We are a start-up that paints and coats building fronts, and our crews now work from lifts and ropes. We need a battery quadcopter with a paint spray lance, fed by a hose from the airless pumps we already own.

1. Sixty aircraft a year. The first ten must be with crews this season, so no part may wait for a large tool.
2. The pump stays on the ground. It gives up to 207 bar and 1.2 L/min. Its hose ends in a 1/4-18 NPSM swivel, and our reversible tips have 7/8-14 guards.
3. The aircraft holds up 30 m of filled hose, about 6 kg. Each rotor must be able to give 260 N, for gusts.
4. It uses our 14-cell packs: 51.8 V, 22 Ah, 236 x 172 x 104 mm, 7.2 kg, handle on the front, lead at the rear. One pack gives 10 minutes of hover with the hose and a fifth of its charge left.
5. Paint leaves at least 250 mm ahead of the space the propellers sweep.
6. The nozzle will touch walls. A push of 20 N on it, from any side, does no damage.
7. Ready to fly, without hose, it weighs at most 28 kg, for two people to lift.
8. For the van it packs down by hand, without tools, and no piece is then longer than 1.5 m in any direction.
9. Spray stops by itself if power or signal is lost. Someone working at the nozzle must be able to lock the paint off at the aircraft.
10. It flies in paint mist and is rinsed with a garden hose. Neither may reach the electronics.
11. Build cost: EUR 12,000 each, pack included.
12. The maker is a small machine and sheet-metal shop with two assemblers. It cannot cut carbon sheet.

---

**What has to be lifted, and how far from the wall**

I budget 22.4 kg without hose. Aluminium plates may bring that nearer 24.4 kg, so I size the hover for 30.4 kg with the hose: 298 N, or 75 N a rotor. Four rotors at 260 N give 1,040 N, 3.5 times that.

The pack is fixed, so the propeller decides the hover time. A 36-inch disc has 0.656 m2, and the ideal power is 75^1.5 / sqrt(2 x 1.225 x 0.656) = 510 W a rotor. At 60% overall efficiency four rotors draw 3.4 kW, or 66 A. I allow 80 A. A 30-inch propeller would need a fifth more power, so I take 36 inches and accept the larger frame. The motors stand 725 mm from the centre, 1,025 mm from their neighbours, which leaves 111 mm between discs.

The front discs reach 970 mm ahead of the centre. The nozzle's axis lies at 1,300 mm, 330 mm beyond them, on a fixed lance under the body. An aiming drive would add mass and cost that no need asks for; the pilot turns the aircraft. Spray reaction is small: 0.026 kg/s at about 180 m/s is 5 N.

**Arms that fold under full thrust**

Open, the aircraft is 1.94 m wide, so the arms must fold. Arms that unplug would leave four loose pieces and a power connector in the paint mist. Each arm instead has a hinge 342 mm from the centre and folds down.

The pivot lies 27 mm under the tube's axis. Thrust then presses the seam shut: 260 N x 392 mm is 102 N m, and over about 50 mm between pin and upper seam that is 2 kN on an 8 mm hardened pin. With the pivot on top, the latch would have to hold those 2 kN. Here it holds only the arm's weight, 8.3 N m or about 165 N. Disc springs squeeze the tongue between friction washers: 2,900 N x 0.3 x 2 faces x 6.3 mm = 11 N m, so a dry, unlatched arm stays where it is left. Worn by 0.1 mm it has 9 N m; wet friction is to be measured before release.

The tubes are bought carbon, 40 x 36 mm. At the outer root clamp the moment is 260 x 591 = 154 N m. Dowel holes of 5.1 mm at top and bottom weaken the tube there, so the stress is 154,000 / 1,790 = 86 MPa. The holes' edges may see three times that or more; a drilled tube is to be loaded to 154 N m. Two clamps 44 mm apart hold each arm between two plates, and the outer one takes 260 x 635 / 44 = 3.75 kN. Carbon sheet is ruled out, so the loaded plates are 7075, laser-cut, 3 mm below and 2.5 mm above. The battery tray carries about 335 N, the pack at full thrust without hose, and the controller deck far less; both are routed phenolic.

The speed controllers' leads run inside the tubes. They pass 27 mm above the pivot, so a fold asks for at least 42 mm of slack. Two coils in the outer tube give 60 mm.

**Rotor**

Hover needs about 710 W at the shaft. At an estimated 2,150 rpm that is 3.2 N m, against 4 N m rated and 11 N m peak for a bought stator and magnet kit. Buying the windings and turning the base and bell spares us motor tooling. The propeller sits directly on the bell. Thrust pulls the shaft up, and a circlip and shim pass it to the lower 6001 bearing: 260 N on a static rating of about 2.4 kN. Each folding blade weighs 115 g. With its centre at about 190 mm and 4,000 rpm it pulls 3.8 kN. Its 8 mm shoulder screw is held in hub and cap, so the shear is 3,800 / 100 = 38 MPa.

**Lance and paint**

One tube could carry both pressure and bending. An 8 x 5 mm steel tube stands the pressure, at 70 MPa under its thread roots, or about 175 with the seals' preload, of 205 MPa yield, but would whip over 1.2 m. I put that 316 liner inside a 22 x 19 mm carbon tube, which is about ten times as stiff. The liner grows 0.6 mm over 40 K, so the end fittings can slide 1 mm, and cross pins in slots keep the torque of hose and tip off it. The lance parts at a screwed coupler 269 mm ahead of the centre. Its O-ring seals on a bore, so it needs only hand tightening. Cords from the front pods hold the lance against sag and side swing.

A 20 N push on the guard gives 24.8 N m at the front saddle: about 55 MPa in the tube, and 86 MPa at the coupler's thread relief.

Stopping the pump would leave a hose full of pressure, so the valve is on board. A spring holds a carbide ball on its seat with 131 N, and a servo pulls it off through an 8 mm lever. Lifting takes 131 + 65 of paint on the ball - 42 on the stem + 30 of friction = 184 N, or 1.5 N m against 3.2 N m peak. Holding open takes about 1 N m against 1.1 N m rated. Without power, 131 - 42 - 30 = 59 N gives 0.47 N m to turn the dead servo back. If only the signal stops, the servo is set to turn the lever back. A spring plunger drops into a notch in the lever, which it finds only when the lever is back. The hose hangs on an eye bolt, so its 59 N stay off the inlet nipple.

**Pieces for sixty a year**

Hinges, housings and most clamps are milled, round pieces turned, and the battery box is bent from sheet. The clamp under each motor is sawn from a profile, which needs an extrusion die. Tees, leg clamps and covers are sintered PA12, which needs no tool. The canopy is vacuum-formed ABS on one simple former. Only the clear lamp lens gets a mould, a small one with a straight pull.

Foam seals the canopy: a 3 mm gasket squeezed to 2 mm under the rim, a foam wall round each arm, and a foam-edged ABS wall round the battery leads. The cables in the floor are potted in their grommets. Outside the canopy, a plain valve servo and bare lamp boards would have no seal. The servo is therefore a waterproof one, to IP67, which can also be set to turn the lever back when its signal stops. Each lamp board is potted on both faces in clear resin, once its lead is soldered on and before it is screwed into the lens.

**Assembly and service**

Everything builds up from the lower plate: root seats, leg sockets, power board, legs, cross tubes, valve, lance. The arms are plugged in and laid on dowels that set them upright. Their caps go on loose, the upper plate drops over the upper dowels, and the caps are tightened through holes in it. Canopy, tray, box and propellers follow. The pack slides in from the front and is strapped. A blade comes off with one screw; a whole arm needs canopy and upper plate off, which I accept.

**Check against the brief**

1. Volume and season: no large tool, but a die for the motor clamps' profile, a former for the canopy and a mould for the lens. Delivery dates are still to be asked; until die and mould come, clamps and lenses are milled.
2. Pump and tip: threads met. Tightness at 207 bar to be tested, with water.
3. Lift: 260 N a rotor is to be tested on a thrust stand, since 3.2 x 260 / 75 = 11 N m is the motors' whole peak. If they fall short, a stronger kit is needed.
4. Hover: 0.8 x 22 Ah / 80 A = 13 minutes. To be tested.
5. Nozzle ahead of the discs: met, 330 mm.
6. Push of 20 N: to be tested. One push is far below yield, 86 of 276 MPa at the coupler; repeated ones may crack its relief, whose sharp corners need a radius. Cords only pull, so an upward push bends the lance tip by about 40 mm.
7. Mass: 22.4 kg budgeted, perhaps 24.4 kg. Under 28 kg either way; to be weighed.
8. Packing: met for the aircraft itself; the pump hose's swivel nut needs a spanner. The folded frame is 1.3 m across with its blades left straight, and the front lance 1.07 m long. The cords must be untied first, and neighbouring blade tips meet at the corners, so some blades are swung back. The swivel is on the buyer's own hose, so I ask whether a spanner may be used there.
9. Paint shut-off: the lock holds the lever, but not a needle that paint has stuck open. A collar behind the lever's finger, not in the model yet, has to press the needle shut. Self-closing is to be tested on every aircraft, because the dead servo has to turn back under 0.47 N m; I accept none that needs more than 0.25 N m. That and the 10% margin in holding open are the valve's weak spots.
10. Mist and rinsing: to be tested. IP67 means that the valve servo stands 1 m of water, or 0.1 bar. An open 13 mm garden hose at 20 L/min flows at 2.5 m/s, which presses with 0.03 bar. A jet nozzle can press harder than the servo is rated for, so the rinse is tried with one, and the servo needs a splash guard. The servo's shaft seal may take some of the valve's torque margins. Camera, rangefinder, satellite antennas, pack and battery plug also stand in the wet, unrated: they need seals or covers.
11. Cost: not costed, so parts and hours have to be priced before release. Bought tubes and motor kits, laser-cut plates, printed clamps and the single small mould serve it.
12. Maker: no carbon sheet is cut, but sixty a year with two assemblers is not shown; the first builds are to be timed.

**To be done next**

1. Try the waterproof servo's self-closing, once without power and once without signal, and its holding open. Release waits for this.
2. Rinse a valve servo and a potted lamp with a jet nozzle. Release waits for this too.
3. Put the question in point 8 to the buyer. A no means a hand-tightened coupling at the inlet, so release waits for the answer.
4. Add the needle's collar, the radius in the coupler's relief, the servo's splash guard and the seals or covers of point 10 to the model. Release waits for them.

design.py (build123d, millimetres) builds the pieces and their assembly, and ends with product, the parts list, where each made piece names the folder of its shop programs. Its other words: bodies: what moves as one, the first standing still; joins: how the copies of a body hold; joints: a tree, each at 0 in the pose drawn; after: joints that move first; holds_by: the pair that keeps a setting, or hand, or load; stops: copies that meet at the end of a range; followers: pushed along until they touch; springs: their two ends; cables: drawn only; order: each copy with the way it comes from, and how far; show: about six seconds of the product at work; yearly: how many are made in a year; spec: the ratings, loads, sizes and flows of such a product; drives: what moves each axis; tools: tool points with their payload; balances: it walks, flies, swims or balances. Part 1 of 5:

FILE: design.py
"""Painting quadcopter: four folding carbon arms, two skids and an airless spray lance that points to -x."""

import functools
import math

from build123d import *


# ---------------------------------------------------------------- catalogue parts
DECK_POST_M = 3  # thread, major diameter
DECK_POST_L = 20  # length
DECK_POST_AF = 5.5  # width across flats
DECK_POST_DEPTH = 10.0  # thread depth from each end; half of L where it runs right through
SERVO_POST_M = 3  # thread, major diameter
SERVO_POST_L = 35  # length
SERVO_POST_AF = 5.5  # width across flats
SERVO_POST_DEPTH = 8  # thread depth from each end; half of L where it runs right through
LOCK_D = 8  # body's thread
LOCK_PITCH = 1  # thread pitch, fine
LOCK_PIN = 4  # pin diameter, hardened, -0.02 to -0.05
LOCK_TRAVEL = 4  # the pin stands out by, and draws back by
LOCK_THREAD = 15  # thread length under the hexagon
LOCK_AF = 10  # hexagon across flats
LOCK_HEX = 5  # hexagon height
LOCK_KNOB = 18  # knob diameter
LOCK_KNOBH = 17  # knob height
CIRCLIP_T = 1  # ring thickness
CIRCLIP_LUG = 3.3  # height of the lugs, across the ring
CIRCLIP_B = 1.8  # ring's width opposite the gap
CIRCLIP_HOLE = 1.7  # plier holes
CIRCLIP_WIDE = 3.4  # width of a lug, along the ring
CIRCLIP_GROOVE = 11.5  # groove diameter
CIRCLIP_GAP = 3.3  # gap between the lugs, fitted
SERVO_CL = 40.4  # case length
SERVO_W = 20  # case width
SERVO_EARS = 54.5  # length over the ears
SERVO_ET = 2.5  # ear thickness
SERVO_HX = 49.5  # pitch of the ear holes along the case
SERVO_HY = 10  # pitch of the ear holes across the case; 0 if one hole an ear
SERVO_HOLE = 4.4  # ear hole
SERVO_UP = 10  # case top above the ears' underside
SERVO_DOWN = 26.7  # case bottom below the ears' underside
SERVO_AX = 10.1  # output's axis from the nearer end of the case
SERVO_BOSS = 13  # collar round the output, diameter
SERVO_BH = 1.6  # collar's height
SERVO_GEAR = 10  # second round cover beside the collar, diameter
SERVO_SPLINE = 5.9  # output spline's outer diameter
SERVO_TEETH = 25  # spline teeth
SERVO_SH = 3.8  # spline's height above the collar
SERVO_SCREW = 3  # horn screw's thread
SERVO_WIRE = 1.3  # width of one wire in the flat lead
EYE_D = 6  # thread, major diameter
EYE_PITCH = 1  # thread pitch
EYE_L = 13  # thread length below the collar
EYE_COLLAR = 20  # collar diameter
EYE_E = 6  # collar height
EYE_OUTER = 36  # ring, outer diameter
EYE_INNER = 20  # ring, inner diameter
EYE_H = 36  # from the seat to the ring's top
CABLE_TIE_BUNDLE = 20  # drawn round a leg
CABLE_TIE_W = 2.5  # strap width
CABLE_TIE_T = 1  # strap thickness
CABLE_TIE_HEAD_L = 5  # head length, along the strap
CABLE_TIE_HEAD_W = 4.7  # head width
CABLE_TIE_HEAD_H = 3.6  # head height, outward from the bundle
SPRING_PIN_D = 3  # nominal diameter: that of the drilled hole
SPRING_PIN_WALL = 0.6  # wall thickness
SPRING_PIN_CHAMFER = 0.6  # length of the tapered ends
SPRING_PIN_SLOT = 0.36  # slot width, fitted
FOLD_SPRING = dict(outer=16, inner=8.2, thick=0.9, high=1.25)  # DIN 2093 A, unloaded
BLADE_SPRING = dict(outer=16, inner=8.2, thick=0.4, high=0.9)  # DIN 2093 C, unloaded
WAVE_OD = 18  # outer diameter
WAVE_ID = 12.2  # inner diameter
WAVE_T = 0.2  # sheet thickness
WAVE_HIGH = 0.8  # working height, as drawn

# ---------------------------------------------------------------- layout
ARM_Z = 530  # arm axis over the floor
MOTOR_R = 725  # half the motor diagonal
SEAM_R = 342  # folding seam from the centre
ARMS = {"front left": 225, "rear left": 315, "rear right": 45, "front right": 135}
ROTOR_POSE = (121, 42, 132, 92)  # heading of each propeller
CLOCKWISE = (True, False, True, False)
FRONT_ARMS = (0, 3)
ARM_D, ARM_BORE = 40, 36
GRIP = 0.05  # a clamp's bore over its tube
SPLIT = 0.3  # half the gap between two clamp halves
PRESS, BOND = 0.03, 0.08  # interference of a reamed seat; play of a bonded one
LEAD = 0.5  # lead-in chamfer
DOWEL_PLAY = (0.02, 0.1, 0.2)  # of a dowel in the lower plate, in a drilled tube, and in the upper plate, which has to take the caps' float
COUNTERBORE = {3: 6, 4: 7.5}
SPOT_FACE = COUNTERBORE[3]
CLEAR = {2: 2.4, 3: 3.4, 4: 4.5, 5: 5.5, 6: 6.6}
PITCH = {2: 0.4, 3: 0.5, 4: 0.7, 5: 0.8, 6: 1}

# ---------------------------------------------------------------- body
ROOT_DOWEL = (5, 8)  # from a plate through a clamp half into the tube's wall: it clocks the arm and carries its shear
ROOT_CLAMP = dict(bore=ARM_D, high=23, half=31, thick=12, bolt=25, screw=4, dowel=ROOT_DOWEL[0])
ROOT_CAP = dict(ROOT_CLAMP, half=36.5, floor=10, plate=32.5)  # floor: under the screws' heads; plate: the upper plate's screws
ROOT_R = (90, 134)
ARM_START = ROOT_R[0] - 2 * ROOT_DOWEL[0]
PLATE_T, THIN_T = 3, 2.5
FLOOR_Z = ARM_Z - ROOT_CLAMP["high"]  # top of the lower plate
UNDER_Z = FLOOR_Z - PLATE_T
ROOF_Z = ARM_Z + ROOT_CLAMP["high"]  # underside of the upper plate
LOWER_OUTLINE = (150, 88, 84, 158)  # half length and half width there, half length at the side and half width
UPPER_OUTLINE = (124, 82, 82, 124)
HATCH = (66, 40, 40, 66)
UPPER_NOTCH = (64, 112)  # width, and distance of its floor from the centre
ACCESS_D = 5  # over each root bolt: the caps stay loose until the upper plate lies on their dowels, and are tightened through it
POST_D, POST_THREAD = 7, 10
POSTS = [(sx * a, sy * b) for a, b in ((48, 112), (112, 48)) for sx in (-1, 1) for sy in (-1, 1)]
GROMMET_D = 12
GROMMETS = [(-19, -112), (19, -112), (-112, 0), (-19, 112)]  # their cables are potted in them with silicone
BUTTON_AT, BUTTON_D, BUTTON_HOLE = (0, 108), 7, 7.2
COUNTERSINK = 2.25  # for ISO 10642 M4
CANOPY_WALL, CANOPY_RIM = 2, 6
# height, front, rear, half width, corner at the front and rear of the side, corner on the nose and tail, slope from upright
CANOPY_ROWS = [(0, -141, 142, 131, -90, 92, 81, 81, 4), (67, -136, 134, 126, -88, 90, 78, 74, 25), (84, -130, 125, 108, -83, 86, 66, 65, 45),
               (97, -110, 116, 84, -68, 82, 50, 54, 70), (104, -62, 98, 54, -36, 70, 30, 36, 86)]
CANOPY_CORNER = 8
CANOPY_TRIM = (147, 85, 95, 137)
GASKET_T, GASKET_GAP, GASKET_INSIDE = 3, 2, (135, 78, 90, 123)  # closed-cell foam under the canopy's rim; two spacers keep the gap
CANOPY_Z = FLOOR_Z + GASKET_GAP
ARCH_R = 24
LEAD_D, LEAD_Y, LEAD_Z = 10, 9, 26  # the battery leads, 25 mm2, where they enter the canopy
LEAD_ARCH = (20, LEAD_Z - GASKET_GAP)  # radius and centre height of their arch
SEAL_T, ARM_SEAL_R, LEAD_SEAL_X = 6, 157, 141  # a foam wall shuts each arch against paint mist and wash water
SEAL_SQUEEZE, SEAL_FOOT, SEAL_GRIP = 1.5, 1, 0.5  # by the arch, by the floor, and round a tube
LEAD_WALL_R, LEAD_HOLE = 16, 10.5  # the leads are potted in a stiff wall, whose foam edge the arch squeezes by a quarter
GROOVE_W, GROOVE_Y, GROOVE_FLANK = 6, 123, 45  # width and place of its floor, and the lean of its sides
CANOPY_SCREWS = [(0, -129), (0, 129)]

# ---------------------------------------------------------------- electronics
VOLTS, FULL_VOLTS = 51.8, 58.8
BOARD_T, POWER_T, BOARD_GAP = 1.6, 2, 8
BOARD_Z = FLOOR_Z + BOARD_GAP
BOARD_TOP = BOARD_Z + POWER_T
BOARD_OUTLINE = (70, 19, 19, 70)
BOARD_HOLES = [(x, y) for x in (-12, 12) for y in (-63, 63)]
BOARD_STAYS, LINK_AT, BACKUP_AT, SERVO_PLUG_AT = [(-63, 0), (38, 0)], (-48, -9), (-8, -32), (-48, 9)
SOCKET_R, SOCKET_PITCH, SOCKET_X, SOCKET_SIZE = 38, 10.9, (-2.5, 24.6), (21, 10.4)  # XT90PW: pins from the centre, their pitch, housing from the pins, its section
PLUG_L, PLUG_NOSE, SOCKET_PIN = 16, 9, 3.8
LUGS, LUG_SIZE, LUG_THREAD = [(54, -14), (54, 14)], (16, 16, 11), (8, 1.25, 9)  # plus, minus
LUG_HOLE, LUG_PITCH, LUG_ROWS, LUG_PIN_L = 1.5, 2.54, 6, 3.5
PALM, BARREL, LUG_WASHER = (16, 3), (18, 38), (16, 8.4, 1.6)  # DIN 46235 cable lug for 25 mm2 and M8
SHROUD_X, SHROUD_W, SHROUD_H, SHROUD_WALL, SHROUD_SCREW, SHROUD_SEAT = (42.5, 96), 51, 24, 2, (64, 0), 12
DECK_T, DECK_SIZE = 1.5, (80, 52)
DECK_Z = BOARD_TOP + DECK_POST_L
FC_SIZE, FC_PAD = (72, 46, 16), 3
FC_Z = DECK_Z + DECK_T + FC_PAD
MODULE_SIZE, MODULE_X, MODULE_Y = (32, 36, 14), 19, -88
LEAD_CLAMP_X, LEAD_CLAMP_SCREW, LEAD_GRIP, LEAD_CAP, LEAD_CAP_SEAT = 106, 24, 8.8, 8, 5
RANGER_AT, RANGER_SIZE, RANGER_SCREW = (-130, 40), (22, 36, 19), 12

# ---------------------------------------------------------------- antennas and camera
SHEET_T = 2.5
STUB_AT, STUB_D, STUB_H, SMA_D = (-24, -178), 24, 54, 6.35
STUB_SCREWS = [(-35, -149), (-13, -149)]
STUB_SIDES = (1, -1)  # the two antennas give the heading
WHIP_Y, WHIP_Z, WHIP_D, WHIP_L = -194, 400, 10, 180
CAMERA_X, CAMERA_Y, CAMERA_Z, CAMERA_BALL = -151, -60, 461, 27  # the pack draws out under it
CAMERA_W, CAMERA_FOOT, CAMERA_TAIL, CAMERA_SCREW = 24, 30, 11, 7
CAMERA_SCREWS = [(-128, CAMERA_Y + y) for y in (-CAMERA_SCREW, CAMERA_SCREW)]

# ---------------------------------------------------------------- landing gear
LEG_D, LEG_BORE, LEG_X, SPLAY = 20, 17, 62.5, 18
SKID_D, SKID_BORE, SKID_L, SKID_Y = 22, 19, 536, 298
SLEEVE_D, SLEEVE_L = 44, 148
SKID_Z = SLEEVE_D / 2
SOCKET_D, SOCKET_DEEP, SOCKET_FLOOR, SOCKET_WEDGE = 26, 40, 6, 13
SOCKET_FLANGE = (36, 32)
SOCKET_SCREWS = [(x, y) for y in (-10, 10) for x in (-13.5, 13.5)]  # the outer pair first
SOCKET_LUG, SOCKET_PINCH = (12, 24), (19, -33)  # width and reach; place of the screw
LEG_PIN_Z, LEG_PIN_L = -20, 24  # through socket and leg
SLIT = 1.5
TEE_WALL, TEE_L, TEE_H, TEE_SEAT = 2.7, 44, 46, 19
TEE_SCREWS = [(-16.5, 42), (16.5, 42), (0, 15)]
EAR_R, EAR_FLOOR, EAR_T, PRINT_PLAY = 4.5, 5, 8, 0.1
EAR_CLEAR, EAR_CORE = 3.2, 2.3  # for 2.9 thread-forming screws
TRAY_TUBE_Z, LANCE_TUBE_Z = 321, 217
YOKE_WALL, YOKE_SPAN, YOKE_REACH, YOKE_SEAT = 3, (-14, 24), 40, 16
YOKE_SCREWS = [(-14, 10), (24, 16.5), (14, -16.5)]
YOKE_BOLT, YOKE_FLAT, YOKE_SPOT = 5, 12.5, 8  # the bolt through the leg: its place along it, and its spot faces
YOKE_PEG, YOKE_PEG_Y = 4, 28  # pegs in the cross tube
TUBE_DOWEL = (3, 6)  # sets each seat along and round its cross tube
TUBE_CLAMP = dict(bore=LEG_D, high=15, half=18.5, thick=10, bolt=14, screw=3, dowel=TUBE_DOWEL[0])
TUBE_CAP = dict(TUBE_CLAMP, high=13, floor=9, dowel=None)
TRAY_CLAMP_Y, LANCE_CLAMP_Y, VALVE_CLAMP_Y = (-99, 99), (-18, 18), (-45, 0)
TIE_Z, TIE_LEAD = (400, 275, 196), (-8.1, 0, -8.1)  # ties on the front left leg, and the servo's lead in their corner

# ---------------------------------------------------------------- battery
TRAY_SIZE = (254, 304)
TRAY_Z = TRAY_TUBE_Z + TUBE_CLAMP["high"]
BOX_Z = TRAY_Z + PLATE_T
BOX_W, BOX_H, BOX_T, BOX_FLANGE, BOX_FLAP = 176, 110, 1.2, 18, 56
BOX_R = BOX_T
BOX_MOUTH, BOX_FLARE = -120, (10, 25)  # its front edge; length and angle of the lips that lead the pack in
PACK, PACK_CHAMFER = (236, 172, 104), 3
ROOF_PAD, ROOF_PAD_AT, ROOF_RAMP, REAR_PAD, REAR_PAD_Y = (60, 15, 6.5), (60, 70), (20, 3), (30, 70, 16), 65  # the pack squeezes them by a quarter
FLAP_X = TRAY_SIZE[0] / 2 - BOX_T
PACK_X = -122  # its front face
HANDLE = (28, 56, 84)
PACK_LEAD_D, PACK_LEAD_Z, PACK_PLUG_X, PACK_PLUG_Z, PACK_PLUG, PACK_NOSE = 19, 400, 232, 430, (26, 40, 16), (20, 32, 8)
STRAP_Y, STRAP_W, STRAP_T, STRAP_NOTCH, STRAP_EYE = 45, 25, 1.5, 8, (385, 5)
KEEPER_X, KEEPER, KEEPER_SCREW = 118, (12, 44, 6.5), 17.5

# ---------------------------------------------------------------- folding hinge, from its seam
HINGE_D, HINGE_L, HINGE_HEAD, HINGE_WAY = 46, 68, 24, 28
PIVOT, PIVOT_D, BUSH_D, KNUCKLE_R = (-9, -27), 8, 10, 8
FORK_W, FORK_GAP, FORK_BACK, TONGUE_W, TONGUE_R, STOP_LAND = 28, (-7, 8.7), 22, 12, 7.7, 4.7
BUSH_L = 10  # wrapped, and sold oversize for a seat of 10 H7
# Two opposed nests of three disc springs press the tongue between two friction washers with 2.9 kN: 11 N m at a friction of 0.3, and 9 after 0.1 of wear.
# The arm's weight gives 8.3 N m, so an unlatched arm stays where it is left and never falls on its stop
BRAKE_WASHER, BRAKE_PLATE_T, BRAKE_SLEEVE, BRAKE_NEST, BRAKE_SET = (16, 1), 1.5, (11, 6), 3, 0.25
FOLD_SCREW, FOLD_WASHER, FOLD_THREAD = (5, 8), (10, 5.3, 1), 8.5  # a screw seats on each end of the pin, whose length thus sets the springs
CREST_W, CREST_Z = 22, 27.5
PINCH_W, PINCH_Z, PINCH_FOOT, PINCH_X, PINCH_START, PINCH_CHAMFER = 14, -27.5, -33, (49.5, 62.5), 44, 3
GLUE_X, GLUE_D = 29, 3
HINGE_PIN_X, WALL_PIN_L = 52, 6  # spring pins through sleeve and tube clock each half
LEAD_BUSH_D, LEAD_BUSH = ARM_BORE + 0.4, (12, 15)  # the bush that holds the leads, its bore and length
LEAD_SLEEVE = (13, 90)  # their sleeve, and its reach past the seam
SLIT_SAW, SLIT_CENTRE = 50, (42, -42)
FOLD = 90
SLACK_COIL = (450, 12, 80, 2)  # start, radius, pitch and turns of the leads in the outer tube; the fold takes 50 of its 60 of slack
LATCH_AT, LATCH_W, LATCH_PLAY, LATCH_PIN, LATCH_LIFT = (-8.5, 22.5), 14, 0.2, 4, 13
LATCH_TOP, LATCH_HEEL, LATCH_TAIL, LATCH_FLOOR = 28.5, -23, 70, 18.8
CATCH_X, CATCH_Z, HOOK_Z, HOOK_ROOM, HOOK_RELIEF = 8, 24, 21, (12, 18.4), 2.5
LATCH_SPRING = dict(x=-19.5, d=7, wire=1, coils=5.5, floor=15, top=26.5, free=14.5)  # 22 N, which is 3 N at the tail

# ---------------------------------------------------------------- pod, from the motor axis on the arm axis
POD_X, POD_W = (-85, 43), 52
POD_RING_D, POD_RING_X, POD_WAY, POD_SEAT = 46, -52, 38.2, 27
POD_SOLE, POD_DECK, POD_TOP = 18, 23, 43
POD_WINDOW = (-31, 17, -15, 8)  # from, to, lower edge, floor
KEY_X, KEY_L, KEY_TOP, KEY_SCREW = -4, 35, 10, 9  # a key in each window is screwed to the tube and stands on the sill; with the keys off, the motor screws are open and the pod slides off
KEY_HOLE, KEY_SINK = 3.2, 2  # for ISO 10642 M3
KEY_NUT = (28, 10, 13)  # length, width and inner face of the tapped strip that is bonded in the tube
POD_LUG_W, POD_LUG_FOOT, POD_LUG_END, POD_PINCH_Z, POD_PINCH_X = 16, -34, 23, -28, (-41, -13, 15)
POD_RISER = (34, 11, 24)  # place and size of the cable way
MOTOR_SCREWS = [(x, y) for x in (-10, 10) for y in (-22, 22)]
HOUSING_SCREWS = [(-79, -22), (-79, 22)]  # a straight driver passes the tube
COVER_SCREWS = [(-79, -18), (-79, 18)]
EARTH_SCREW, EARTH_THREAD = (17, 4), 7.5  # in the housing's inboard end
HOUSING_ROOF, HOUSING_WALL, HOUSING_BOSS, HOUSING_THREAD, HOUSING_CHAMFER = 4, (3, 4), 10, 9.5, 1
FINS, FIN_PITCH, FIN_GROOVE, FIN_DEEP = 6, 3, 1.5, 1
PHASE_SLOT = (-63, 16, 16)
ESC_X, ESC_W, ESC_H, ESC_PAD = (-72, 39), 30, 12, 0.5
ESC_SCREWS = [(-46, -11), (-46, 11), (34, 0)]
COVER_W, COVER_H, COVER_WALL = 45, 11, 1.6
LAMP_D, LAMP_L, LAMP_WALL, LAMP_SCREW_X, LAMP_ROUND = 43, 24, 3, 35, 11
LAMP_FIN = (18, 13, -40)  # width, length and lower end
LAMP_TONGUE, LAMP_FLAT, LAMP_POST, DRAFT = (10.5, 12), 17, 4.4, 1
LAMP_BOARD_D, LAMP_BOARD_X, LAMP_BOARD_SCREW, LAMP_PLUG_X = 32, 4, 12, 2.5
ANCHOR_AT, ANCHOR_STEM, ANCHOR_HEAD, ANCHOR_SEAT, ANCHOR_THREAD, STAY_D = (9, -4.4), (12, 11), (21, 7), 12, 9.5, 4

# ---------------------------------------------------------------- motor, from its mounting face
MOTOR_D, FOOT_D, FOOT_H, DISH_TOP = 104, 58, 5, 8.5
BEARING, BEARING_RACE = (12, 28, 8), (15.3, 17.1)  # 6001; its inner ring's race and land
BEARING_Z, HUB_TOP, HUB_WAY = (5, 26), 34, 25
STATOR_D, STATOR_H, STATOR_Z, STATOR_BORE, STATOR_STEP, SLOTS, POLES = 96, 20, 12, 36, 40, 36, 42
COIL_END, AIR_GAP, MAGNET_T = 2.5, 0.4, 2
VENTS, VENT_D, VENT_R = 6, 18, 40
RING_BORE, RING_Z = 100.8, (9.2, 39)
CLIP_GROOVE, CLIP_Z, SHIM_T = (11.5, 1.1), 3.5, 0.5  # DIN 471
BELL_Z, BELL_RIM, BELL_TOP, BELL_BOSS = HUB_TOP + WAVE_HIGH + SHIM_T, 44.5, 46, 48
SKIRT_Z, SKIRT_BORE = 33, 96  # the rotor ring's unbroken seat
FAN_SLOTS, FAN_W, FAN_R, FAN_TOP, FAN_MOUTH, FAN_MOUTH_R, FAN_MOUTH_H = 16, 9, (31, 43), 41.5, 18, 54, 3
SHAFT_D, SHAFT_HEAD, SHAFT_END = BEARING[0] - 0.01, (20, 3), 1.8  # g5, which slides through the bearings
SHAFT_SEAT, SHAFT_STEP = BEARING[0], (BEARING[0] + 0.05, 0.5)  # H7 in the bell; the step of the shaft that is pressed into it, and its lead-in
CAP_SINK, CAP_BORE = 2, 23

# ---------------------------------------------------------------- propeller, from the top of the bell
PROP_R, BLADE_X, BLADE_T, BLADE_EYE, BLADE_NECK, BLADE_FOLD = 457, 33, 8, 30, 28, 98
HUB_T, HUB_END, HUB_WAIST, HUB_BLOCK, HUB_CAP_T = 10, 32, 44, (33, 38, 3), 6
WASHER_D, WASHER_T, BLADE_BOLT, BLADE_BOLT_L, BLADE_STUD = 24, 0.5, 8, 18, 7
HUB_GAP = BLADE_T + 2 * WASHER_T + 0.1
SPRING_RECESS = (16.5, 0.5)  # in the cap; its disc spring presses the blade with 140 N
PROP_SCREWS = [(x, y) for x in (-11, 11) for y in (-11, 11)]  # four M4 on a 31 mm circle
PROP_SINK, PROP_SINK_D = 3, COUNTERBORE[4]
BOLT_SINK = BLADE_BOLT_L - HUB_CAP_T - HUB_GAP  # the shoulder is tightened on this floor
HUB_HOLE, HUB_PILOT = 14, SHAFT_HEAD[1] + 0.5
# from the pivot, chord, twist, thickness, leading edge, height of the leading edge
BLADE_ROWS = [(21, 26, 0, 7.4, 13, 0), (40, 36, 8, 7.6, 17, 4), (67, 56, 17, 7.4, 24, 7), (100, 70, 18, 7, 29, 9), (143, 68, 15, 6, 30, 7), (200, 59, 13, 5, 28, 5),
              (280, 49, 10, 4, 25, 3), (350, 38, 9, 3, 20, -1), (400, 27, 8, 2.2, 14, -4), (PROP_R - BLADE_X, 12, 7, 1.2, 1, -7)]

# ---------------------------------------------------------------- lance
LANCE_Z, LANCE_D, LANCE_BORE = 257, 22, 19
SADDLE = dict(bore=LANCE_D, high=22.5, half=20, thick=22, bolt=15.5, screw=4)
SADDLE_X, LANCE_PLATE = 97, (28, 110, 54)  # from, to, width
LINER_D, LINER_BORE, LINER_GRIP, FINE = 8, 5, 10, 1
PAINT_WAY, LINER_SEAL = 5, (6.8, 3.5)  # each end of a liner is screwed down on a copper seal with 3 N m, which gives 130 MPa, and locked with thread sealant
LINER_CHAMFER = 0.7  # reaches below the thread's root, so that the sealing face, which is ground square, is an unbroken ring
END_GAP, WEEP_D, WEEP_X = 1, 3, 45  # union and adapter slide in their tubes as the liners grow; a leak shows at the weep holes
UNION_X, UNION_SPIGOT, UNION_L = 205, 30, 12
CROSS_PIN, CROSS_PIN_L = (6, -10), 20  # through each spigot, beside the paint way; its ends run in slots of the tube, which takes the torque of tip nut and hose off the liner
UNION_FLATS, ADAPTER_FLATS = (19, 3, UNION_L), (21, 0, 12)  # across, from, to
STUD_HEX, STUD_FERRULE = (24, 14), (20, 15)  # the hose's fitting on the union
COUPLER_X, COUPLER_D, COUPLER_L, COUPLER_SEAT = -269, 30, (54, 65), (30, 21)  # rear half, front half; there a web of 4 stays under the liner's seal
COUPLER_THREAD, COUPLER_NOSE, NOSE_GROOVE = (16, 1.5, 15), (12, 26), (9.6, 20.5, 3.15)
BACKUP_T = 1  # a back-up ring behind the O-ring shuts the gap that 207 bar would press it into
SCARF, SCARF_GAP = 45, 0.2  # the slant and width of its cut
TIP_X, ADAPTER_L, GUARD_THREAD = -1250, 40, (22.2, 1.814, 13)  # 7/8-14 UNF
TIP_SEAL, TIP_RECESS = (12, PAINT_WAY, 2.5), (12.4, 2)  # squeezed by a fifth
SPACER_X, SPACER_D, SPACER_L = (-610, -940), 20, 25
COLLAR_X, COLLAR_D, COLLAR_T, COLLAR_EYE, COLLAR_PINCH = -740, 28, 10, 18, -19

# ---------------------------------------------------------------- valve, from the needle's axis at y = 0
VALVE_PLATE = (168, -60, 44)
VALVE_PLATE_Z = LANCE_TUBE_Z - TUBE_CLAMP["high"] - THIN_T
NEEDLE_Z = 184
VALVE_W, VALVE_Y, VALVE_BOTTOM, VALVE_FLANGE = 28, (-58, 2), -20, (62, 5.5)
VALVE_TOP = VALVE_PLATE_Z - NEEDLE_Z
VALVE_SCREWS = [(x, y) for x in (-24, 24) for y in (-50, -6)]
GLAND_THREAD, GLAND_L, GLAND_HEX, GLAND_SEAL = 14, 16.5, (18, 8), 1.5
CHAMBER_D, SEAT_Y, SEAT, BALL_D, STEM_D, STEM_END = 11, -36, (9, 4, 2), 4, 1.6, 39
PACKING, PACKING_Z, PACKING_THREAD = (5, 3), -9.5, (8, 0)  # its size, its floor in the gland, and the nut's thread with its end
NUT_NOSE, NUT_SHANK, NUT_HEX = 7.5, 16.5, (10, 5)  # the packing nut can be taken up by 1 mm
SPRING_Y, LIFT = (-30.5, -9), 1.5  # from the needle's collar to the gland
# The spring gives 131 N on the seat and 162 N open. Less 42 N of paint on the stem and 30 N of packing friction, 0.47 N m are left on the lever at the seat,
# which turn a dead servo back (each is tried to need under 0.25 N m); a live one holds the valve open with 0.97 N m
VALVE_SPRING = dict(d=10, wire=1.8, coils=7, free=27)
PORT_THREAD, PORT_DEEP, INLET_Y, OUTLET_Y = 10, 12.5, -26, -47.5
NIPPLE_HEX, NIPPLE_STUD, NIPPLE_L, NPSM = (14, 7), 12, 23, (13.3, 1.411, 11)  # 1/4-18 NPSM, ASME B1.20.1
CONE_D, CONE_ANGLE = 9.4, 60  # its seat
SERVO_AT = (8, 34)
SERVO_Z = VALVE_PLATE_Z - SERVO_POST_L - SERVO_ET
SERVO_SCREWS = [(SERVO_AT[0] + SERVO_CL / 2 - SERVO_AX + sx * SERVO_HX / 2, SERVO_AT[1] + sy * SERVO_HY / 2) for sx in (-1, 1) for sy in (-1, 1)]
HORN_D, HORN_T, HORN_HUB, HORN_WEB, HORN_SCREWS = 20, 3, 9, 1.5, [(0, -7), (0, 7)]
HORN_TOP = SERVO_Z + SERVO_UP + SERVO_BH + SERVO_SH + HORN_WEB
LEVER_D, LEVER_T, LEVER_TOP, LEVER_HOLE, FINGER = 22, 2.5, 3, 3.1, [(-SERVO_AT[0], -3, 4), (-5, -4, 4)]
LEVER_FORK, LEVER_SLOT, LEVER_SWING, LEVER_GAP = 5.6, 2, 13, 0.6
LEVER_TAIL, LOCK_PLAY, LOCK_GAP = (12, 22), 0.1, 0.5  # width and reach; the lock's pin drops into its notch only when the valve is shut, and holds a stalled servo
LOCK_POST, LOCK_SCREWS = (16, 6, 10), [(SERVO_AT[0], y) for y in (24, 40)]  # width, and thickness of its arm and of its leg
EYE_AT = (30, 13)
HOSE_D, HOSE_BORE, FERRULE, CRIMP_L = 8.5, 4, (12, 20), 14

PLAN, SIDE, END = Plane.XY, Plane.XZ, Plane.YZ  # sketches in (x, y), (x, z) and (y, z)
CUT, TRIM = Mode.SUBTRACT, Mode.INTERSECT


# ================================================================ features
def sin(angle):
    return math.sin(math.radians(angle))


def cos(angle):
    return math.cos(math.radians(angle))


def polar(r, angle, side=0):
    return (r * cos(angle) - side * sin(angle), r * sin(angle) + side * cos(angle))


def tan(angle):
    return math.tan(math.radians(angle))


def leg_y(z):
    """How far a leg's axis stands from the middle at that height."""
    return SKID_Y - (z - SKID_Z) * tan(SPLAY)


def slab(sketch, plane, start, end, mode=Mode.ADD):
    """Extrudes a flat sketch along the plane's normal."""
    extrude(plane.offset(start) * sketch, amount=end - start, dir=plane.z_dir, mode=mode)


def block(x, y, z, mode=Mode.ADD, r=0):
    """A box between the given pairs, its upright edges rounded by r."""
    slab(patch(x, y, r), PLAN, *z, mode)


def patch(u, v, r=0):
    with BuildSketch() as shape, Locations((sum(u) / 2, sum(v) / 2)):
        RectangleRounded(abs(u[1] - u[0]), abs(v[1] - v[0]), r) if r else Rectangle(abs(u[1] - u[0]), abs(v[1] - v[0]))
    return shape.sketch


def discs(points, d):
    with BuildSketch() as shape, Locations(*points):
        Circle(d / 2)
    return shape.sketch


def hexagons(points, flats, turn=0):
    with BuildSketch() as shape, Locations(*points):
        RegularPolygon(flats / 2, 6, major_radius=False, rotation=turn)
    return shape.sketch


def figure(points):
    """A polygon; a third number rounds that corner."""
    with BuildSketch() as shape:
        Polygon(*[p[:2] for p in points], align=None)
        for p in points:
            if len(p) > 2:
                fillet(shape.vertices().sort_by_distance((*p[:2], 0))[0], p[2])
    return shape.sketch


def belt(*circles):
    """The outline round two circles, each (u, v, diameter)."""
    (u0, v0, d0), (u1, v1, d1) = circles
    way, lean = math.degrees(math.atan2(v1 - v0, u1 - u0)), math.degrees(math.acos((d0 - d1) / 2 / math.hypot(u1 - u0, v1 - v0)))
    with BuildSketch() as shape:
        Polygon(*[(u + d / 2 * cos(way + s * lean), v + d / 2 * sin(way + s * lean)) for (u, v, d), s in zip((circles[0], circles[1], circles[1], circles[0]), (-1, -1, 1, 1))], align=None)
        for u, v, d in circles:
            with Locations((u, v)):
                Circle(d / 2)
    return shape.sketch


def octagon(x0, y0, x1, y1, r):
    quarter = [(x0, y0), (x1, y1)]
    return figure([(sx * x, sy * y, r) for sx, sy, step in ((1, 1, 1), (-1, 1, -1), (-1, -1, 1), (1, -1, -1)) for x, y in quarter[::step]])


def both(half):
    return (-half, half)


def round_bar(d, start, end, plane=PLAN, at=(0, 0), mode=Mode.ADD):
    slab(discs([at], d), plane, start, end, mode)


def turn(profile, plane=PLAN, mode=Mode.ADD):
    """Revolves a list of (diameter, height) about the plane's normal."""
    section = Plane(plane.origin, plane.x_dir, -plane.y_dir) * figure([(p[0] / 2, *p[1:]) for p in profile])
    revolve(section, Axis(plane.origin, plane.z_dir), mode=mode)


def drill(plane, points, d, start, end, lead=0):
    """Holes along the plane's normal; lead chamfers their mouth at start."""
    slab(discs(points, d), plane, start, end, CUT)
    for point in points if lead else ():
        turn([(0, start), (d + 2 * lead, start), (d, start + math.copysign(lead, end - start)), (0, start + math.copysign(lead, end - start))], plane.shift_origin(plane.from_local_coords(point)), CUT)


def tap(plane, points, d, start, end, pitch=None):
    """Blind threads, drilled three pitches deeper."""
    pitch = pitch or PITCH[d]
    drill(plane, points, d, start, end)
    drill(plane, points, d - pitch, start, end + math.copysign(3 * pitch, end - start))


def make_tube(d, bore, length):
    with BuildPart() as tube:
        round_bar(d, 0, length)
        drill(PLAN, [(0, 0)], bore, 0, length)
    return tube.part


def make_carbon_tube(d, bore, length, holes=()):
    """Its ends are chamfered, to lead into clamps and sockets. Each hole is (place along it, diameter, angles round it)."""
    with BuildPart() as tube:
        turn([(bore, 0), (d - 2 * LEAD, 0), (d, LEAD), (d, length - LEAD), (d - 2 * LEAD, length), (bore, length)])
        for z, hole, angles in holes:
            for angle in angles:
                drill(END.rotated((0, 0, angle)), [(0, z)], hole, 0, d)
    return tube.part


def spanner_flats(across, start, end):
    for side in (-1, 1):
        block((side * across / 2, side * across), both(across), (start, end), CUT)


def make_pad(length, width, height, r=2):
    with BuildPart() as pad:
        block(both(length / 2), both(width / 2), (0, height), r=r)
    return pad.part


# ================================================================ standard parts
@functools.cache
def make_cap_screw(d, length):
    head, key = {3: (5.5, 2.5), 4: (7, 3)}[d]
    with BuildPart() as screw:
        turn([(0, -length), (0.77 * d, -length), (d, 0.12 * d - length), (d, 0), (head, 0), (head, 0.9 * d), (0.9 * head, d), (0, d)])
        slab(hexagons([(0, 0)], key), PLAN, 0.45 * d, d, CUT)
    return screw.part


@functools.cache
def make_button_screw(d, length):
    head, high, key = {3: (5.7, 1.65, 2), 4: (7.6, 2.2, 2.5), 5: (9.5, 2.75, 3), 8: (14, 4.4, 5)}[d]
    with BuildPart() as screw:
        turn([(0, -length), (0.77 * d, -length), (d, 0.12 * d - length), (d, 0), (head, 0), (head, 0.15 * high), (0.85 * head, 0.55 * high), (0.5 * head, high), (0, high)])
        slab(hexagons([(0, 0)], key), PLAN, 0.35 * high, high, CUT)
    return screw.part


def make_flanged_screw(d, length):
    with BuildPart() as screw:
        add(make_button_screw(d, length))
        round_bar(2.3 * d, 0, 0.55)
    return screw.part


def make_sunk_screw(d, length):
    with BuildPart() as screw:
        turn([(0, -length), (0.8 * d, -length), (d, 0.1 * d - length), (d, -0.62 * d), (2.24 * d, 0), (0, 0)])
        slab(hexagons([(0, 0)], 0.65 * d), PLAN, -0.44 * d, 0, CUT)
    return screw.part


def make_tapping_screw(d, length):
    with BuildPart() as screw:
        turn([(0, -length), (0.2 * d, -length), (d, 0.8 * d - length), (d, 0), (1.9 * d, 0), (1.9 * d, 0.48 * d), (1.25 * d, 0.83 * d), (0, 0.83 * d)])
        for size in ((0.5 * d, 0.1 * d), (0.1 * d, 0.5 * d)):
            block(both(size[0]), both(size[1]), (0.4 * d, d), CUT)
    return screw.part


def make_blade_bolt():
    """A shoulder screw; the head bears on z = 0."""
    d, length, thread, stud, head, high = BLADE_BOLT, BLADE_BOLT_L, 6, BLADE_STUD, 13, 4
    with BuildPart() as screw:
        turn([(0, -length - stud), (thread - 1, -length - stud), (thread, 0.5 - length - stud), (thread, -length), (d - 0.02, -length), (d - 0.02, 0), (head, 0), (head, high - 0.5), (head - 1, high), (0, high)])
        slab(hexagons([(0, 0)], d / 2), PLAN, 0.45 * high, high, CUT)
    return screw.part


@functools.cache
def make_nut(d, locking=True):
    flats, high, whole = {1.6: (3.2, 1.3, 0), 3: (5.5, 2.4, 4), 4: (7, 3.2, 5), 6: (10, 5.2, 7), SMA_D: (8, 2, 0)}[d]
    with BuildPart() as nut:
        slab(hexagons([(0, 0)], flats), PLAN, 0, high)
        if locking:
            turn([(0, high), (0.94 * flats, high), (0.8 * flats, whole), (0, whole)])
        drill(PLAN, [(0, 0)], d, 0, max(high, whole))
    return nut.part


def make_dowel(d, length):
    lead = 0.1 * d
    with BuildPart() as pin:
        turn([(0, 0), (d - 2 * lead, 0), (d, lead), (d, length - lead), (d - 2 * lead, length), (0, length)])
    return pin.part


def make_spring_pin(length):
    """It runs down from z = 0."""
    with BuildPart() as pin:
        with Locations((0, 0, -length / 2)):
            Cylinder(SPRING_PIN_D / 2, length)
            chamfer(pin.edges().filter_by(GeomType.CIRCLE), SPRING_PIN_CHAMFER, 0.5 * SPRING_PIN_WALL)
            Cylinder(SPRING_PIN_D / 2 - SPRING_PIN_WALL, length, mode=Mode.SUBTRACT)
        with Locations((0, -SPRING_PIN_D / 2, -length / 2)):
            Box(SPRING_PIN_SLOT, SPRING_PIN_D, length, mode=Mode.SUBTRACT)
    return pin.part


def make_disc_spring(outer, inner, thick, high):
    """Its outer edge stands on z = 0."""
    with BuildPart() as disc:
        with BuildSketch(Plane.XZ) as section:
            Polygon((outer / 2, 0), (outer / 2, thick), (inner / 2, high), (inner / 2, high - thick), align=None)
            fillet(section.vertices(), 0.12 * thick)
        revolve(axis=Axis.Z)
    return disc.part


def wave(radius):
    turns = [math.radians(10 * i) for i in range(36)]
    rise = (WAVE_HIGH - WAVE_T) / 2
    return Edge.make_spline([(radius * math.cos(a), radius * math.sin(a), rise + rise * math.cos(3 * a)) for a in turns], periodic=True)


def make_wave_washer():
    with BuildPart() as washer:
        sheet = Face.make_surface_from_curves(wave(WAVE_ID / 2), wave(WAVE_OD / 2))  # the waved underside
        extrude(sheet, amount=WAVE_T, dir=(0, 0, 1))
    return washer.part


def make_bearing_inner_ring():
    bore, _, wide = BEARING
    with BuildPart() as ring:
        turn([(bore, 0), (BEARING_RACE[1], 0), (BEARING_RACE[1], wide / 2 - 1.5), (BEARING_RACE[0], wide / 2), (BEARING_RACE[1], wide / 2 + 1.5), (BEARING_RACE[1], wide), (bore, wide)])
    return ring.part


def make_bearing_outer_ring():
    (_, d, wide), (race, land) = BEARING, [size + 0.1 for size in BEARING_RACE]
    with BuildPart() as ring:
        turn([(land, 0.3), (d - 4, 0.3), (d - 4, 0), (d, 0), (d, wide), (d - 4, wide), (d - 4, wide - 0.3), (land, wide - 0.3), (land, wide / 2 + 1.5), (race, wide / 2), (land, wide / 2 - 1.5)])
    return ring.part


def make_o_ring(bore, cord):
    with BuildPart() as ring:
        Torus((bore + cord) / 2, cord / 2)
    return ring.part


def make_grommet():
    with BuildPart() as grommet:
        turn([(8, 2), (16, 2), (16, 0), (GROMMET_D, 0), (GROMMET_D, -PLATE_T), (15, -PLATE_T), (GROMMET_D, -PLATE_T - 2), (8, -PLATE_T - 2)])
    return grommet.part


def make_deck_post_standoff():
    up = (Align.CENTER, Align.CENTER, Align.MIN)
    with BuildPart() as standoff:
        Cylinder(0.59 * DECK_POST_AF, DECK_POST_L, align=up)
        chamfer(standoff.edges().filter_by(GeomType.CIRCLE), 0.08 * DECK_POST_AF)  # turned ends, which cut the hexagon's corners
        with BuildSketch():
            RegularPolygon(DECK_POST_AF / 2, 6, major_radius=False, rotation=30)
        extrude(amount=DECK_POST_L, mode=Mode.INTERSECT)
        with Locations((0, 0, 0), (0, 0, DECK_POST_L - DECK_POST_DEPTH)):
            Cylinder(DECK_POST_M / 2, DECK_POST_DEPTH, align=up, mode=Mode.SUBTRACT)  # threads, at their major diameter
    return standoff.part


def make_servo_post_standoff():
    up = (Align.CENTER, Align.CENTER, Align.MIN)
    with BuildPart() as standoff:
        Cylinder(0.59 * SERVO_POST_AF, SERVO_POST_L, align=up)
        chamfer(standoff.edges().filter_by(GeomType.CIRCLE), 0.08 * SERVO_POST_AF)  # turned ends, which cut the hexagon's corners
        with BuildSketch():
            RegularPolygon(SERVO_POST_AF / 2, 6, major_radius=False, rotation=30)
        extrude(amount=SERVO_POST_L, mode=Mode.INTERSECT)
        with Locations((0, 0, 0), (0, 0, SERVO_POST_L - SERVO_POST_DEPTH)):
            Cylinder(SERVO_POST_M / 2, SERVO_POST_DEPTH, align=up, mode=Mode.SUBTRACT)  # threads, at their major diameter
    return standoff.part


def make_lock_body():
    with BuildPart() as body:
        Cylinder(LOCK_D / 2, LOCK_THREAD, align=(Align.CENTER, Align.CENTER, Align.MAX))
        chamfer(body.edges().group_by(Axis.Z)[0], 0.6 * LOCK_PITCH)
        with BuildSketch():
            RegularPolygon(LOCK_AF / 2, 6, major_radius=False)
        extrude(amount=LOCK_HEX)
        Cylinder(LOCK_PIN / 2 + 0.03, 4 * LOCK_THREAD, mode=Mode.SUBTRACT)
    return body.part


def make_lock_plunger():
    low, r = LOCK_HEX + 0.3, LOCK_KNOB / 2  # the knob's underside
    with BuildPart() as plunger:
        with Locations((0, 0, -LOCK_THREAD - LOCK_TRAVEL)):
            Cylinder(LOCK_PIN / 2, LOCK_THREAD + LOCK_TRAVEL + low + 1, align=(Align.CENTER, Align.CENTER, Align.MIN))
        chamfer(plunger.edges().group_by(Axis.Z)[0], 0.08 * LOCK_PIN)
        with BuildSketch(Plane.XZ):
            with BuildLine():
                neck = Spline((0.62 * r, low), (0.94 * r, low + 0.55 * LOCK_KNOBH), tangents=((-0.1, 1), (1, 0.9)))
                rim = ThreePointArc(neck @ 1, (r, low + 0.65 * LOCK_KNOBH), (0.93 * r, low + 0.76 * LOCK_KNOBH))
                crown = Spline(rim @ 1, (0, low + LOCK_KNOBH), tangents=((-0.6, 0.5), (-1, 0)))
                Polyline(crown @ 1, (0, low), neck @ 0)
            make_face()
        revolve(axis=Axis.Z)
    return plunger.part


def make_circlip_ring():
    inner = CIRCLIP_GROOVE / 2  # it sits on the groove's floor
    across = CIRCLIP_GAP / 2 + CIRCLIP_WIDE / 2  # from the middle to a plier hole
    with BuildPart() as ring:
        with BuildSketch() as flat:
            with Locations((0, 0.2 * CIRCLIP_B)):
                Circle(inner + 0.8 * CIRCLIP_B)  # off centre: the ring thins towards its lugs
            with Locations((-across, -0.6 * inner), (across, -0.6 * inner)):
                Rectangle(CIRCLIP_WIDE, inner + CIRCLIP_LUG, align=(Align.CENTER, Align.MAX))
            Circle(inner + CIRCLIP_LUG, mode=Mode.INTERSECT)
            Circle(inner, mode=Mode.SUBTRACT)
            Rectangle(CIRCLIP_GAP, inner + 2 * CIRCLIP_LUG, align=(Align.CENTER, Align.MAX), mode=Mode.SUBTRACT)
            fillet(flat.vertices(), 0.15 * CIRCLIP_B)
            down = math.sqrt((inner + CIRCLIP_LUG - CIRCLIP_HOLE) ** 2 - across**2)
            with Locations((-across, -down), (across, -down)):
                Circle(CIRCLIP_HOLE / 2, mode=Mode.SUBTRACT)  # for the pliers
        extrude(amount=CIRCLIP_T)
    return ring.part


def make_servo_case():
    mid = SERVO_AX - SERVO_CL / 2
    with BuildPart() as case:
        with Locations((mid, 0, (SERVO_UP - SERVO_DOWN) / 2)):
            Box(SERVO_CL, SERVO_W, SERVO_UP + SERVO_DOWN)
        fillet(case.edges().filter_by(Axis.Z), SERVO_W * 0.05)
        for z in (SERVO_UP - 0.28 * (SERVO_UP + SERVO_DOWN) * 0.5, 0.25 * SERVO_UP - 0.75 * SERVO_DOWN):  # seams between lid, middle and floor
            with BuildSketch(Plane.XY.offset(z)):
                with Locations((mid, 0)):
                    Rectangle(SERVO_CL + 1, SERVO_W + 1)
                    Rectangle(SERVO_CL - 0.5, SERVO_W - 0.5, mode=Mode.SUBTRACT)
            extrude(amount=0.25, mode=Mode.SUBTRACT)
        with BuildSketch():
            with Locations((mid, 0)):
                RectangleRounded(SERVO_EARS, SERVO_W, SERVO_W * 0.08)
                with Locations(*[(x, y) for x in (-SERVO_HX / 2, SERVO_HX / 2) for y in (-SERVO_HY / 2, SERVO_HY / 2)]):
                    Circle(SERVO_HOLE / 2, mode=Mode.SUBTRACT)
        extrude(amount=SERVO_ET)
        with Locations((0, 0, SERVO_UP + SERVO_BH / 2)):
            Cylinder(SERVO_BOSS / 2, SERVO_BH)
        with Locations((-SERVO_BOSS / 2 - SERVO_GEAR * 0.15, 0, SERVO_UP + SERVO_BH / 2)):
            Cylinder(SERVO_GEAR / 2, SERVO_BH)
        with Locations((0, 0, SERVO_UP + SERVO_BH)):
            Hole(SERVO_SPLINE / 2 + 0.2, 2)
        with Locations((SERVO_AX, 0, 4 - SERVO_DOWN)):
            Box(3, 3 * SERVO_WIRE + 0.6, SERVO_WIRE + 0.6, mode=Mode.SUBTRACT)  # where the lead comes out
    return case.part


def make_servo_output():
    low, top = SERVO_UP + SERVO_BH - 2, SERVO_UP + SERVO_BH + SERVO_SH
    with BuildPart() as output:
        with Locations((0, 0, (low + top) / 2)):
            Cylinder(SERVO_SPLINE / 2, top - low)
        with Locations((0, 0, top - SERVO_SH / 2 + 0.2)):
            with PolarLocations(SERVO_SPLINE / 2, SERVO_TEETH):
                Box(0.1 * SERVO_SPLINE, 1.3 * SERVO_SPLINE / SERVO_TEETH, SERVO_SH - 0.4, mode=Mode.SUBTRACT)  # between the teeth
        with Locations((0, 0, top)):
            Hole(SERVO_SCREW / 2, SERVO_SH + 1)
    return output.part


def make_eye_bolt():
    wire = (EYE_OUTER - EYE_INNER) / 2
    middle = EYE_H - EYE_OUTER / 2
    with BuildPart() as bolt:
        Cylinder(EYE_D / 2, EYE_L, align=(Align.CENTER, Align.CENTER, Align.MAX))
        chamfer(bolt.faces().sort_by(Axis.Z)[0].edges(), EYE_PITCH * 0.6)
        # the collar rises as a cone into the ring
        Cylinder(EYE_COLLAR / 2, 0.45 * EYE_E, align=(Align.CENTER, Align.CENTER, Align.MIN))
        with Locations((0, 0, 0.45 * EYE_E)):
            Cone(0.49 * EYE_COLLAR, 0.28 * wire, 0.55 * EYE_E, align=(Align.CENTER, Align.CENTER, Align.MIN))
        with Locations(Location((0, 0, middle), (90, 0, 0))):
            Torus(EYE_OUTER / 2 - wire / 2, wire / 2)
    return bolt.part

def make_skid_plug():
    sleeve, deep = SKID_BORE - 2.4, 11
    with BuildPart() as plug:
        turn([(0, 2), (SKID_D, 2, 1.5), (SKID_D, 0), (sleeve, 0), (sleeve, -deep), (sleeve - 2.4, -deep), (sleeve - 2.4, 0), (0, 0)])
        for z in (-2.4, -4.8, -7.2, -9.6):  # ribs, as the tube bends them
            turn([(sleeve, z), (SKID_BORE, z), (SKID_BORE, z + 0.9), (sleeve, z + 0.9)])
    return plug.part


def make_cable_tie():
    r = CABLE_TIE_BUNDLE / 2
    with BuildPart() as tie:
        with Locations((-r - CABLE_TIE_T / 2, 0, -r - CABLE_TIE_HEAD_H / 2)):
            Box(CABLE_TIE_HEAD_L, CABLE_TIE_HEAD_W, CABLE_TIE_HEAD_H)
            fillet(tie.edges().filter_by(Axis.Z), CABLE_TIE_HEAD_L / 5)
            fillet(tie.faces().sort_by(Axis.Z)[0].edges(), CABLE_TIE_T / 3)
            Box(CABLE_TIE_T * 2, CABLE_TIE_W + 0.6, CABLE_TIE_HEAD_H, mode=Mode.SUBTRACT)  # the slot for the tail
            Box(CABLE_TIE_T, CABLE_TIE_W, CABLE_TIE_HEAD_H)  # the tail, cut flush
        with BuildSketch(Plane.XZ):  # the strap leaves the head sideways and comes back down into it
            Circle(r + CABLE_TIE_T)
            with Locations((-(r + CABLE_TIE_T) / 2, -(r + CABLE_TIE_T) / 2)):
                Rectangle(r + CABLE_TIE_T, r + CABLE_TIE_T)
            Circle(r, mode=Mode.SUBTRACT)
            with Locations((-r / 2, -r / 2)):
                Rectangle(r, r, mode=Mode.SUBTRACT)
        extrude(amount=CABLE_TIE_W / 2, both=True)
    return tie.part


# ================================================================ body
def root_bolts(side=ROOT_CLAMP["bolt"]):
    return [polar(r, a, s * side) for a in ARMS.values() for r in ROOT_R for s in (-1, 1)]


def socket_screws(pair):
    """Places in the lower plate of the leg sockets' outer (0) or inner (1) screws."""
    return [(side * (x + u), side * (v - leg_y(UNDER_Z))) for side in (1, -1) for x in both(LEG_X) for u, v in SOCKET_SCREWS[2 * pair:2 * pair + 2]]


LEAD_CLAMP_SCREWS = [(LEAD_CLAMP_X, y) for y in both(LEAD_CLAMP_SCREW)]
RANGER_SCREWS = [(RANGER_AT[0], RANGER_AT[1] + y) for y in both(RANGER_SCREW)]
ROOT_DOWELS = [polar(r, angle) for angle in ARMS.values() for r in ROOT_R]
ANTENNA_SCREWS = [(x, side * y) for side in STUB_SIDES for x, y in STUB_SCREWS]
LOWER_SMALL_HOLES = POSTS + BOARD_HOLES + BOARD_STAYS + [SHROUD_SCREW] + CANOPY_SCREWS + ANTENNA_SCREWS + CAMERA_SCREWS + LEAD_CLAMP_SCREWS + RANGER_SCREWS


def make_lower_plate():
    with BuildPart() as plate:
        slab(octagon(*LOWER_OUTLINE, 10), PLAN, 0, PLATE_T)
        drill(PLAN, root_bolts() + socket_screws(0), CLEAR[4], 0, PLATE_T)
        drill(PLAN, LOWER_SMALL_HOLES, CLEAR[3], 0, PLATE_T)
        drill(PLAN, socket_screws(1), CLEAR[4], PLATE_T, 0, COUNTERSINK)
        drill(PLAN, ROOT_DOWELS, ROOT_DOWEL[0] + DOWEL_PLAY[0], 0, PLATE_T)
        drill(PLAN, GROMMETS, GROMMET_D, 0, PLATE_T)
        drill(PLAN, [BUTTON_AT], BUTTON_HOLE, 0, PLATE_T)
    return plate.part


def upper_outline():
    with BuildSketch() as outline:
        add(octagon(*UPPER_OUTLINE, 6))
        for side in (-1, 1):
            add(patch(both(UPPER_NOTCH[0] / 2), (side * UPPER_NOTCH[1], side * 140), 6), mode=CUT)
    return outline.sketch


def make_upper_plate():  # 7075 sheet, like the lower plate
    with BuildPart() as plate:
        slab(upper_outline(), PLAN, 0, THIN_T)
        slab(octagon(*HATCH, 10), PLAN, 0, THIN_T, CUT)
        drill(PLAN, root_bolts(ROOT_CAP["plate"]), CLEAR[4], 0, THIN_T)
        drill(PLAN, root_bolts(), ACCESS_D, 0, THIN_T)
        drill(PLAN, ROOT_DOWELS, ROOT_DOWEL[0] + DOWEL_PLAY[2], 0, THIN_T)
        drill(PLAN, POSTS, CLEAR[3], 0, THIN_T)
    return plate.part


def clamp_outline(bore, high, half, **_):
    with BuildSketch() as outline:
        add(figure([(-half, SPLIT), (half, SPLIT), (half, high, 1.5), (-half, high, 1.5)]))
        Circle((bore + GRIP) / 2, mode=CUT)
    return outline.sketch


def make_clamp_half(bore, high, half, thick, bolt, screw, tapped, floor=None, plate=None, dowel=None):
    """The tube lies along x; this half stands above it. A seat is tapped, a cap drilled clear."""
    with BuildPart() as clamp:
        slab(clamp_outline(bore, high, half), END, *both(thick / 2))
        drill(PLAN, [(0, -bolt), (0, bolt)], screw if tapped else CLEAR[screw], 0, high)
        if floor:
            drill(PLAN, [(0, -bolt), (0, bolt)], COUNTERBORE[screw], floor, high)
        if plate:
            drill(PLAN, [(0, -plate), (0, plate)], screw, 0, high)
        if dowel:
            drill(PLAN, [(0, 0)], dowel - PRESS, 0, high)
    return clamp.part


def make_root_seat():
    return make_clamp_half(**ROOT_CLAMP, tapped=True)


def make_root_cap():
    return make_clamp_half(**ROOT_CAP, tapped=False)


def make_tube_seat():
    return make_clamp_half(**TUBE_CLAMP, tapped=True)


def make_tube_cap():
    return make_clamp_half(**TUBE_CAP, tapped=False)


def make_saddle_seat():
    return make_clamp_half(**SADDLE, tapped=True)


def make_saddle_cap():
    return make_clamp_half(**SADDLE, tapped=False)


POST_L = ROOF_Z - FLOOR_Z
POST_PROFILE = [(POST_D - 1, 0), (POST_D, 0.5), (POST_D, POST_L - 0.5), (POST_D - 1, POST_L)]


def make_standoff():
    with BuildPart() as post:
        turn([(0, 0), *POST_PROFILE, (0, POST_L)])
        tap(PLAN, [(0, 0)], 3, 0, POST_THREAD)
        tap(PLAN, [(0, 0)], 3, POST_L, POST_L - POST_THREAD)
    return post.part


def canopy_section(row, inset):
    z, front, rear, half, side_front, side_rear, nose, tail, slope = row
    w, k = inset * cos(slope), inset * cos(slope) * 0.41
    left = [(front + w, k - nose), (side_front + k, w - half), (side_rear - k, w - half), (rear - w, k - tail)]
    return Plane.XY.offset(z and z - inset * sin(slope)) * figure([(*p, CANOPY_CORNER - w) for p in left + [(x, -y) for x, y in left[::-1]]])


def arch(r, centre):
    """A round top on sides that lean by the draft."""
    draft = CANOPY_ROWS[0][-1]
    foot = r / cos(draft) + centre * tan(draft)
    with BuildSketch() as shape:
        with BuildLine():
            Polyline((-r * cos(draft), centre + r * sin(draft)), (-foot, 0), (foot, 0), (r * cos(draft), centre + r * sin(draft)))
            ThreePointArc((r * cos(draft), centre + r * sin(draft)), (0, centre + r), (-r * cos(draft), centre + r * sin(draft)))
        make_face()
    return shape.sketch


def groove(inset):
    half, (out, up) = GROOVE_W / 2 + inset * (1 - sin(GROOVE_FLANK)) / cos(GROOVE_FLANK), polar(40, 90 - GROOVE_FLANK)
    return figure([(-half, 0, 4 + inset), (half, 0, 4 + inset), (half + out, up), (-half - out, up)])


@functools.cache
def canopy_body(inset):
    """The canopy's outside (inset 0), or the room under it, which is the forming tool."""
    wall, draft = CANOPY_WALL - inset, CANOPY_ROWS[0][-1]
    with BuildPart() as shape:
        loft([canopy_section(row, inset) for row in CANOPY_ROWS[:3]], ruled=True)  # wall and shoulder, in flat facets
        loft([canopy_section(row, inset) for row in CANOPY_ROWS[2:]])
        for side in (-1, 1):  # grooves for the screws
            loft([Pos(0, side * (GROOVE_Y - inset - z * sin(draft)), z) * Rot(0, 0, 90 - 90 * side) * groove(inset) for z in (0, 100)], ruled=True, mode=CUT)
        for angle in ARMS.values():
            slab(arch(ARCH_R + wall, ARM_Z - CANOPY_Z), END.rotated((0, 0, angle)), 120, 172)
        slab(arch(LEAD_ARCH[0] + wall, LEAD_ARCH[1]), END, 120, CANOPY_TRIM[0] + 8)
    return shape.part


def make_canopy():
    with BuildPart() as canopy:
        add(canopy_body(0))
        slab(octagon(*CANOPY_TRIM, CANOPY_RIM), PLAN, 0, CANOPY_WALL)
        slab(octagon(*CANOPY_TRIM, CANOPY_RIM), PLAN, 0, 120, TRIM)
        add(canopy_body(CANOPY_WALL), mode=CUT)
        drill(PLAN, CANOPY_SCREWS, CLEAR[3], 0, CANOPY_WALL)
    return canopy.part


SPACER_SLEEVE = (6, 3.2)


def make_canopy_gasket():
    """Self-adhesive; a notch takes the foot of each arch's seal."""
    with BuildPart() as gasket:
        slab(octagon(*CANOPY_TRIM, CANOPY_RIM), PLAN, 0, GASKET_T)
        slab(octagon(*GASKET_INSIDE, CANOPY_RIM), PLAN, 0, GASKET_T, CUT)
        for angle, start, r in [*[(angle, ARM_SEAL_R, ARCH_R) for angle in ARMS.values()], (0, LEAD_SEAL_X, LEAD_ARCH[0])]:
            slab(patch((start + SEAL_GRIP, start + 2 * SEAL_T), both(r + CANOPY_WALL)), PLAN.rotated((0, 0, angle)), 0, GASKET_T, CUT)
        drill(PLAN, CANOPY_SCREWS, SPACER_SLEEVE[0], 0, GASKET_T)
    return gasket.part


def make_arm_seal():
    """Lies flat, its foot on y = 0."""
    centre = ARM_Z - FLOOR_Z + SEAL_FOOT
    with BuildPart() as seal:
        slab(arch(ARCH_R + SEAL_SQUEEZE, centre), PLAN, 0, SEAL_T)
        drill(PLAN, [(0, centre)], ARM_D - SEAL_GRIP, 0, SEAL_T)
    return seal.part


def make_lead_wall():
    with BuildPart() as wall:
        slab(arch(LEAD_WALL_R, LEAD_Z), PLAN, 0, SEAL_T)
        drill(PLAN, [(x, LEAD_Z) for x in both(LEAD_Y)], LEAD_HOLE, 0, SEAL_T)
    return wall.part


def make_lead_seal():
    with BuildPart() as seal:
        slab(arch(LEAD_ARCH[0] + SEAL_SQUEEZE, LEAD_Z + SEAL_FOOT), PLAN, 0, SEAL_T)
        slab(arch(LEAD_WALL_R, LEAD_Z + SEAL_FOOT), PLAN, 0, SEAL_T, CUT)
    return seal.part


# ================================================================ electronics
LUG_PINS = [((i - (LUG_ROWS - 1) / 2) * LUG_PITCH, (j - (LUG_ROWS - 1) / 2) * LUG_PITCH) for i in range(LUG_ROWS) for j in range(LUG_ROWS)]
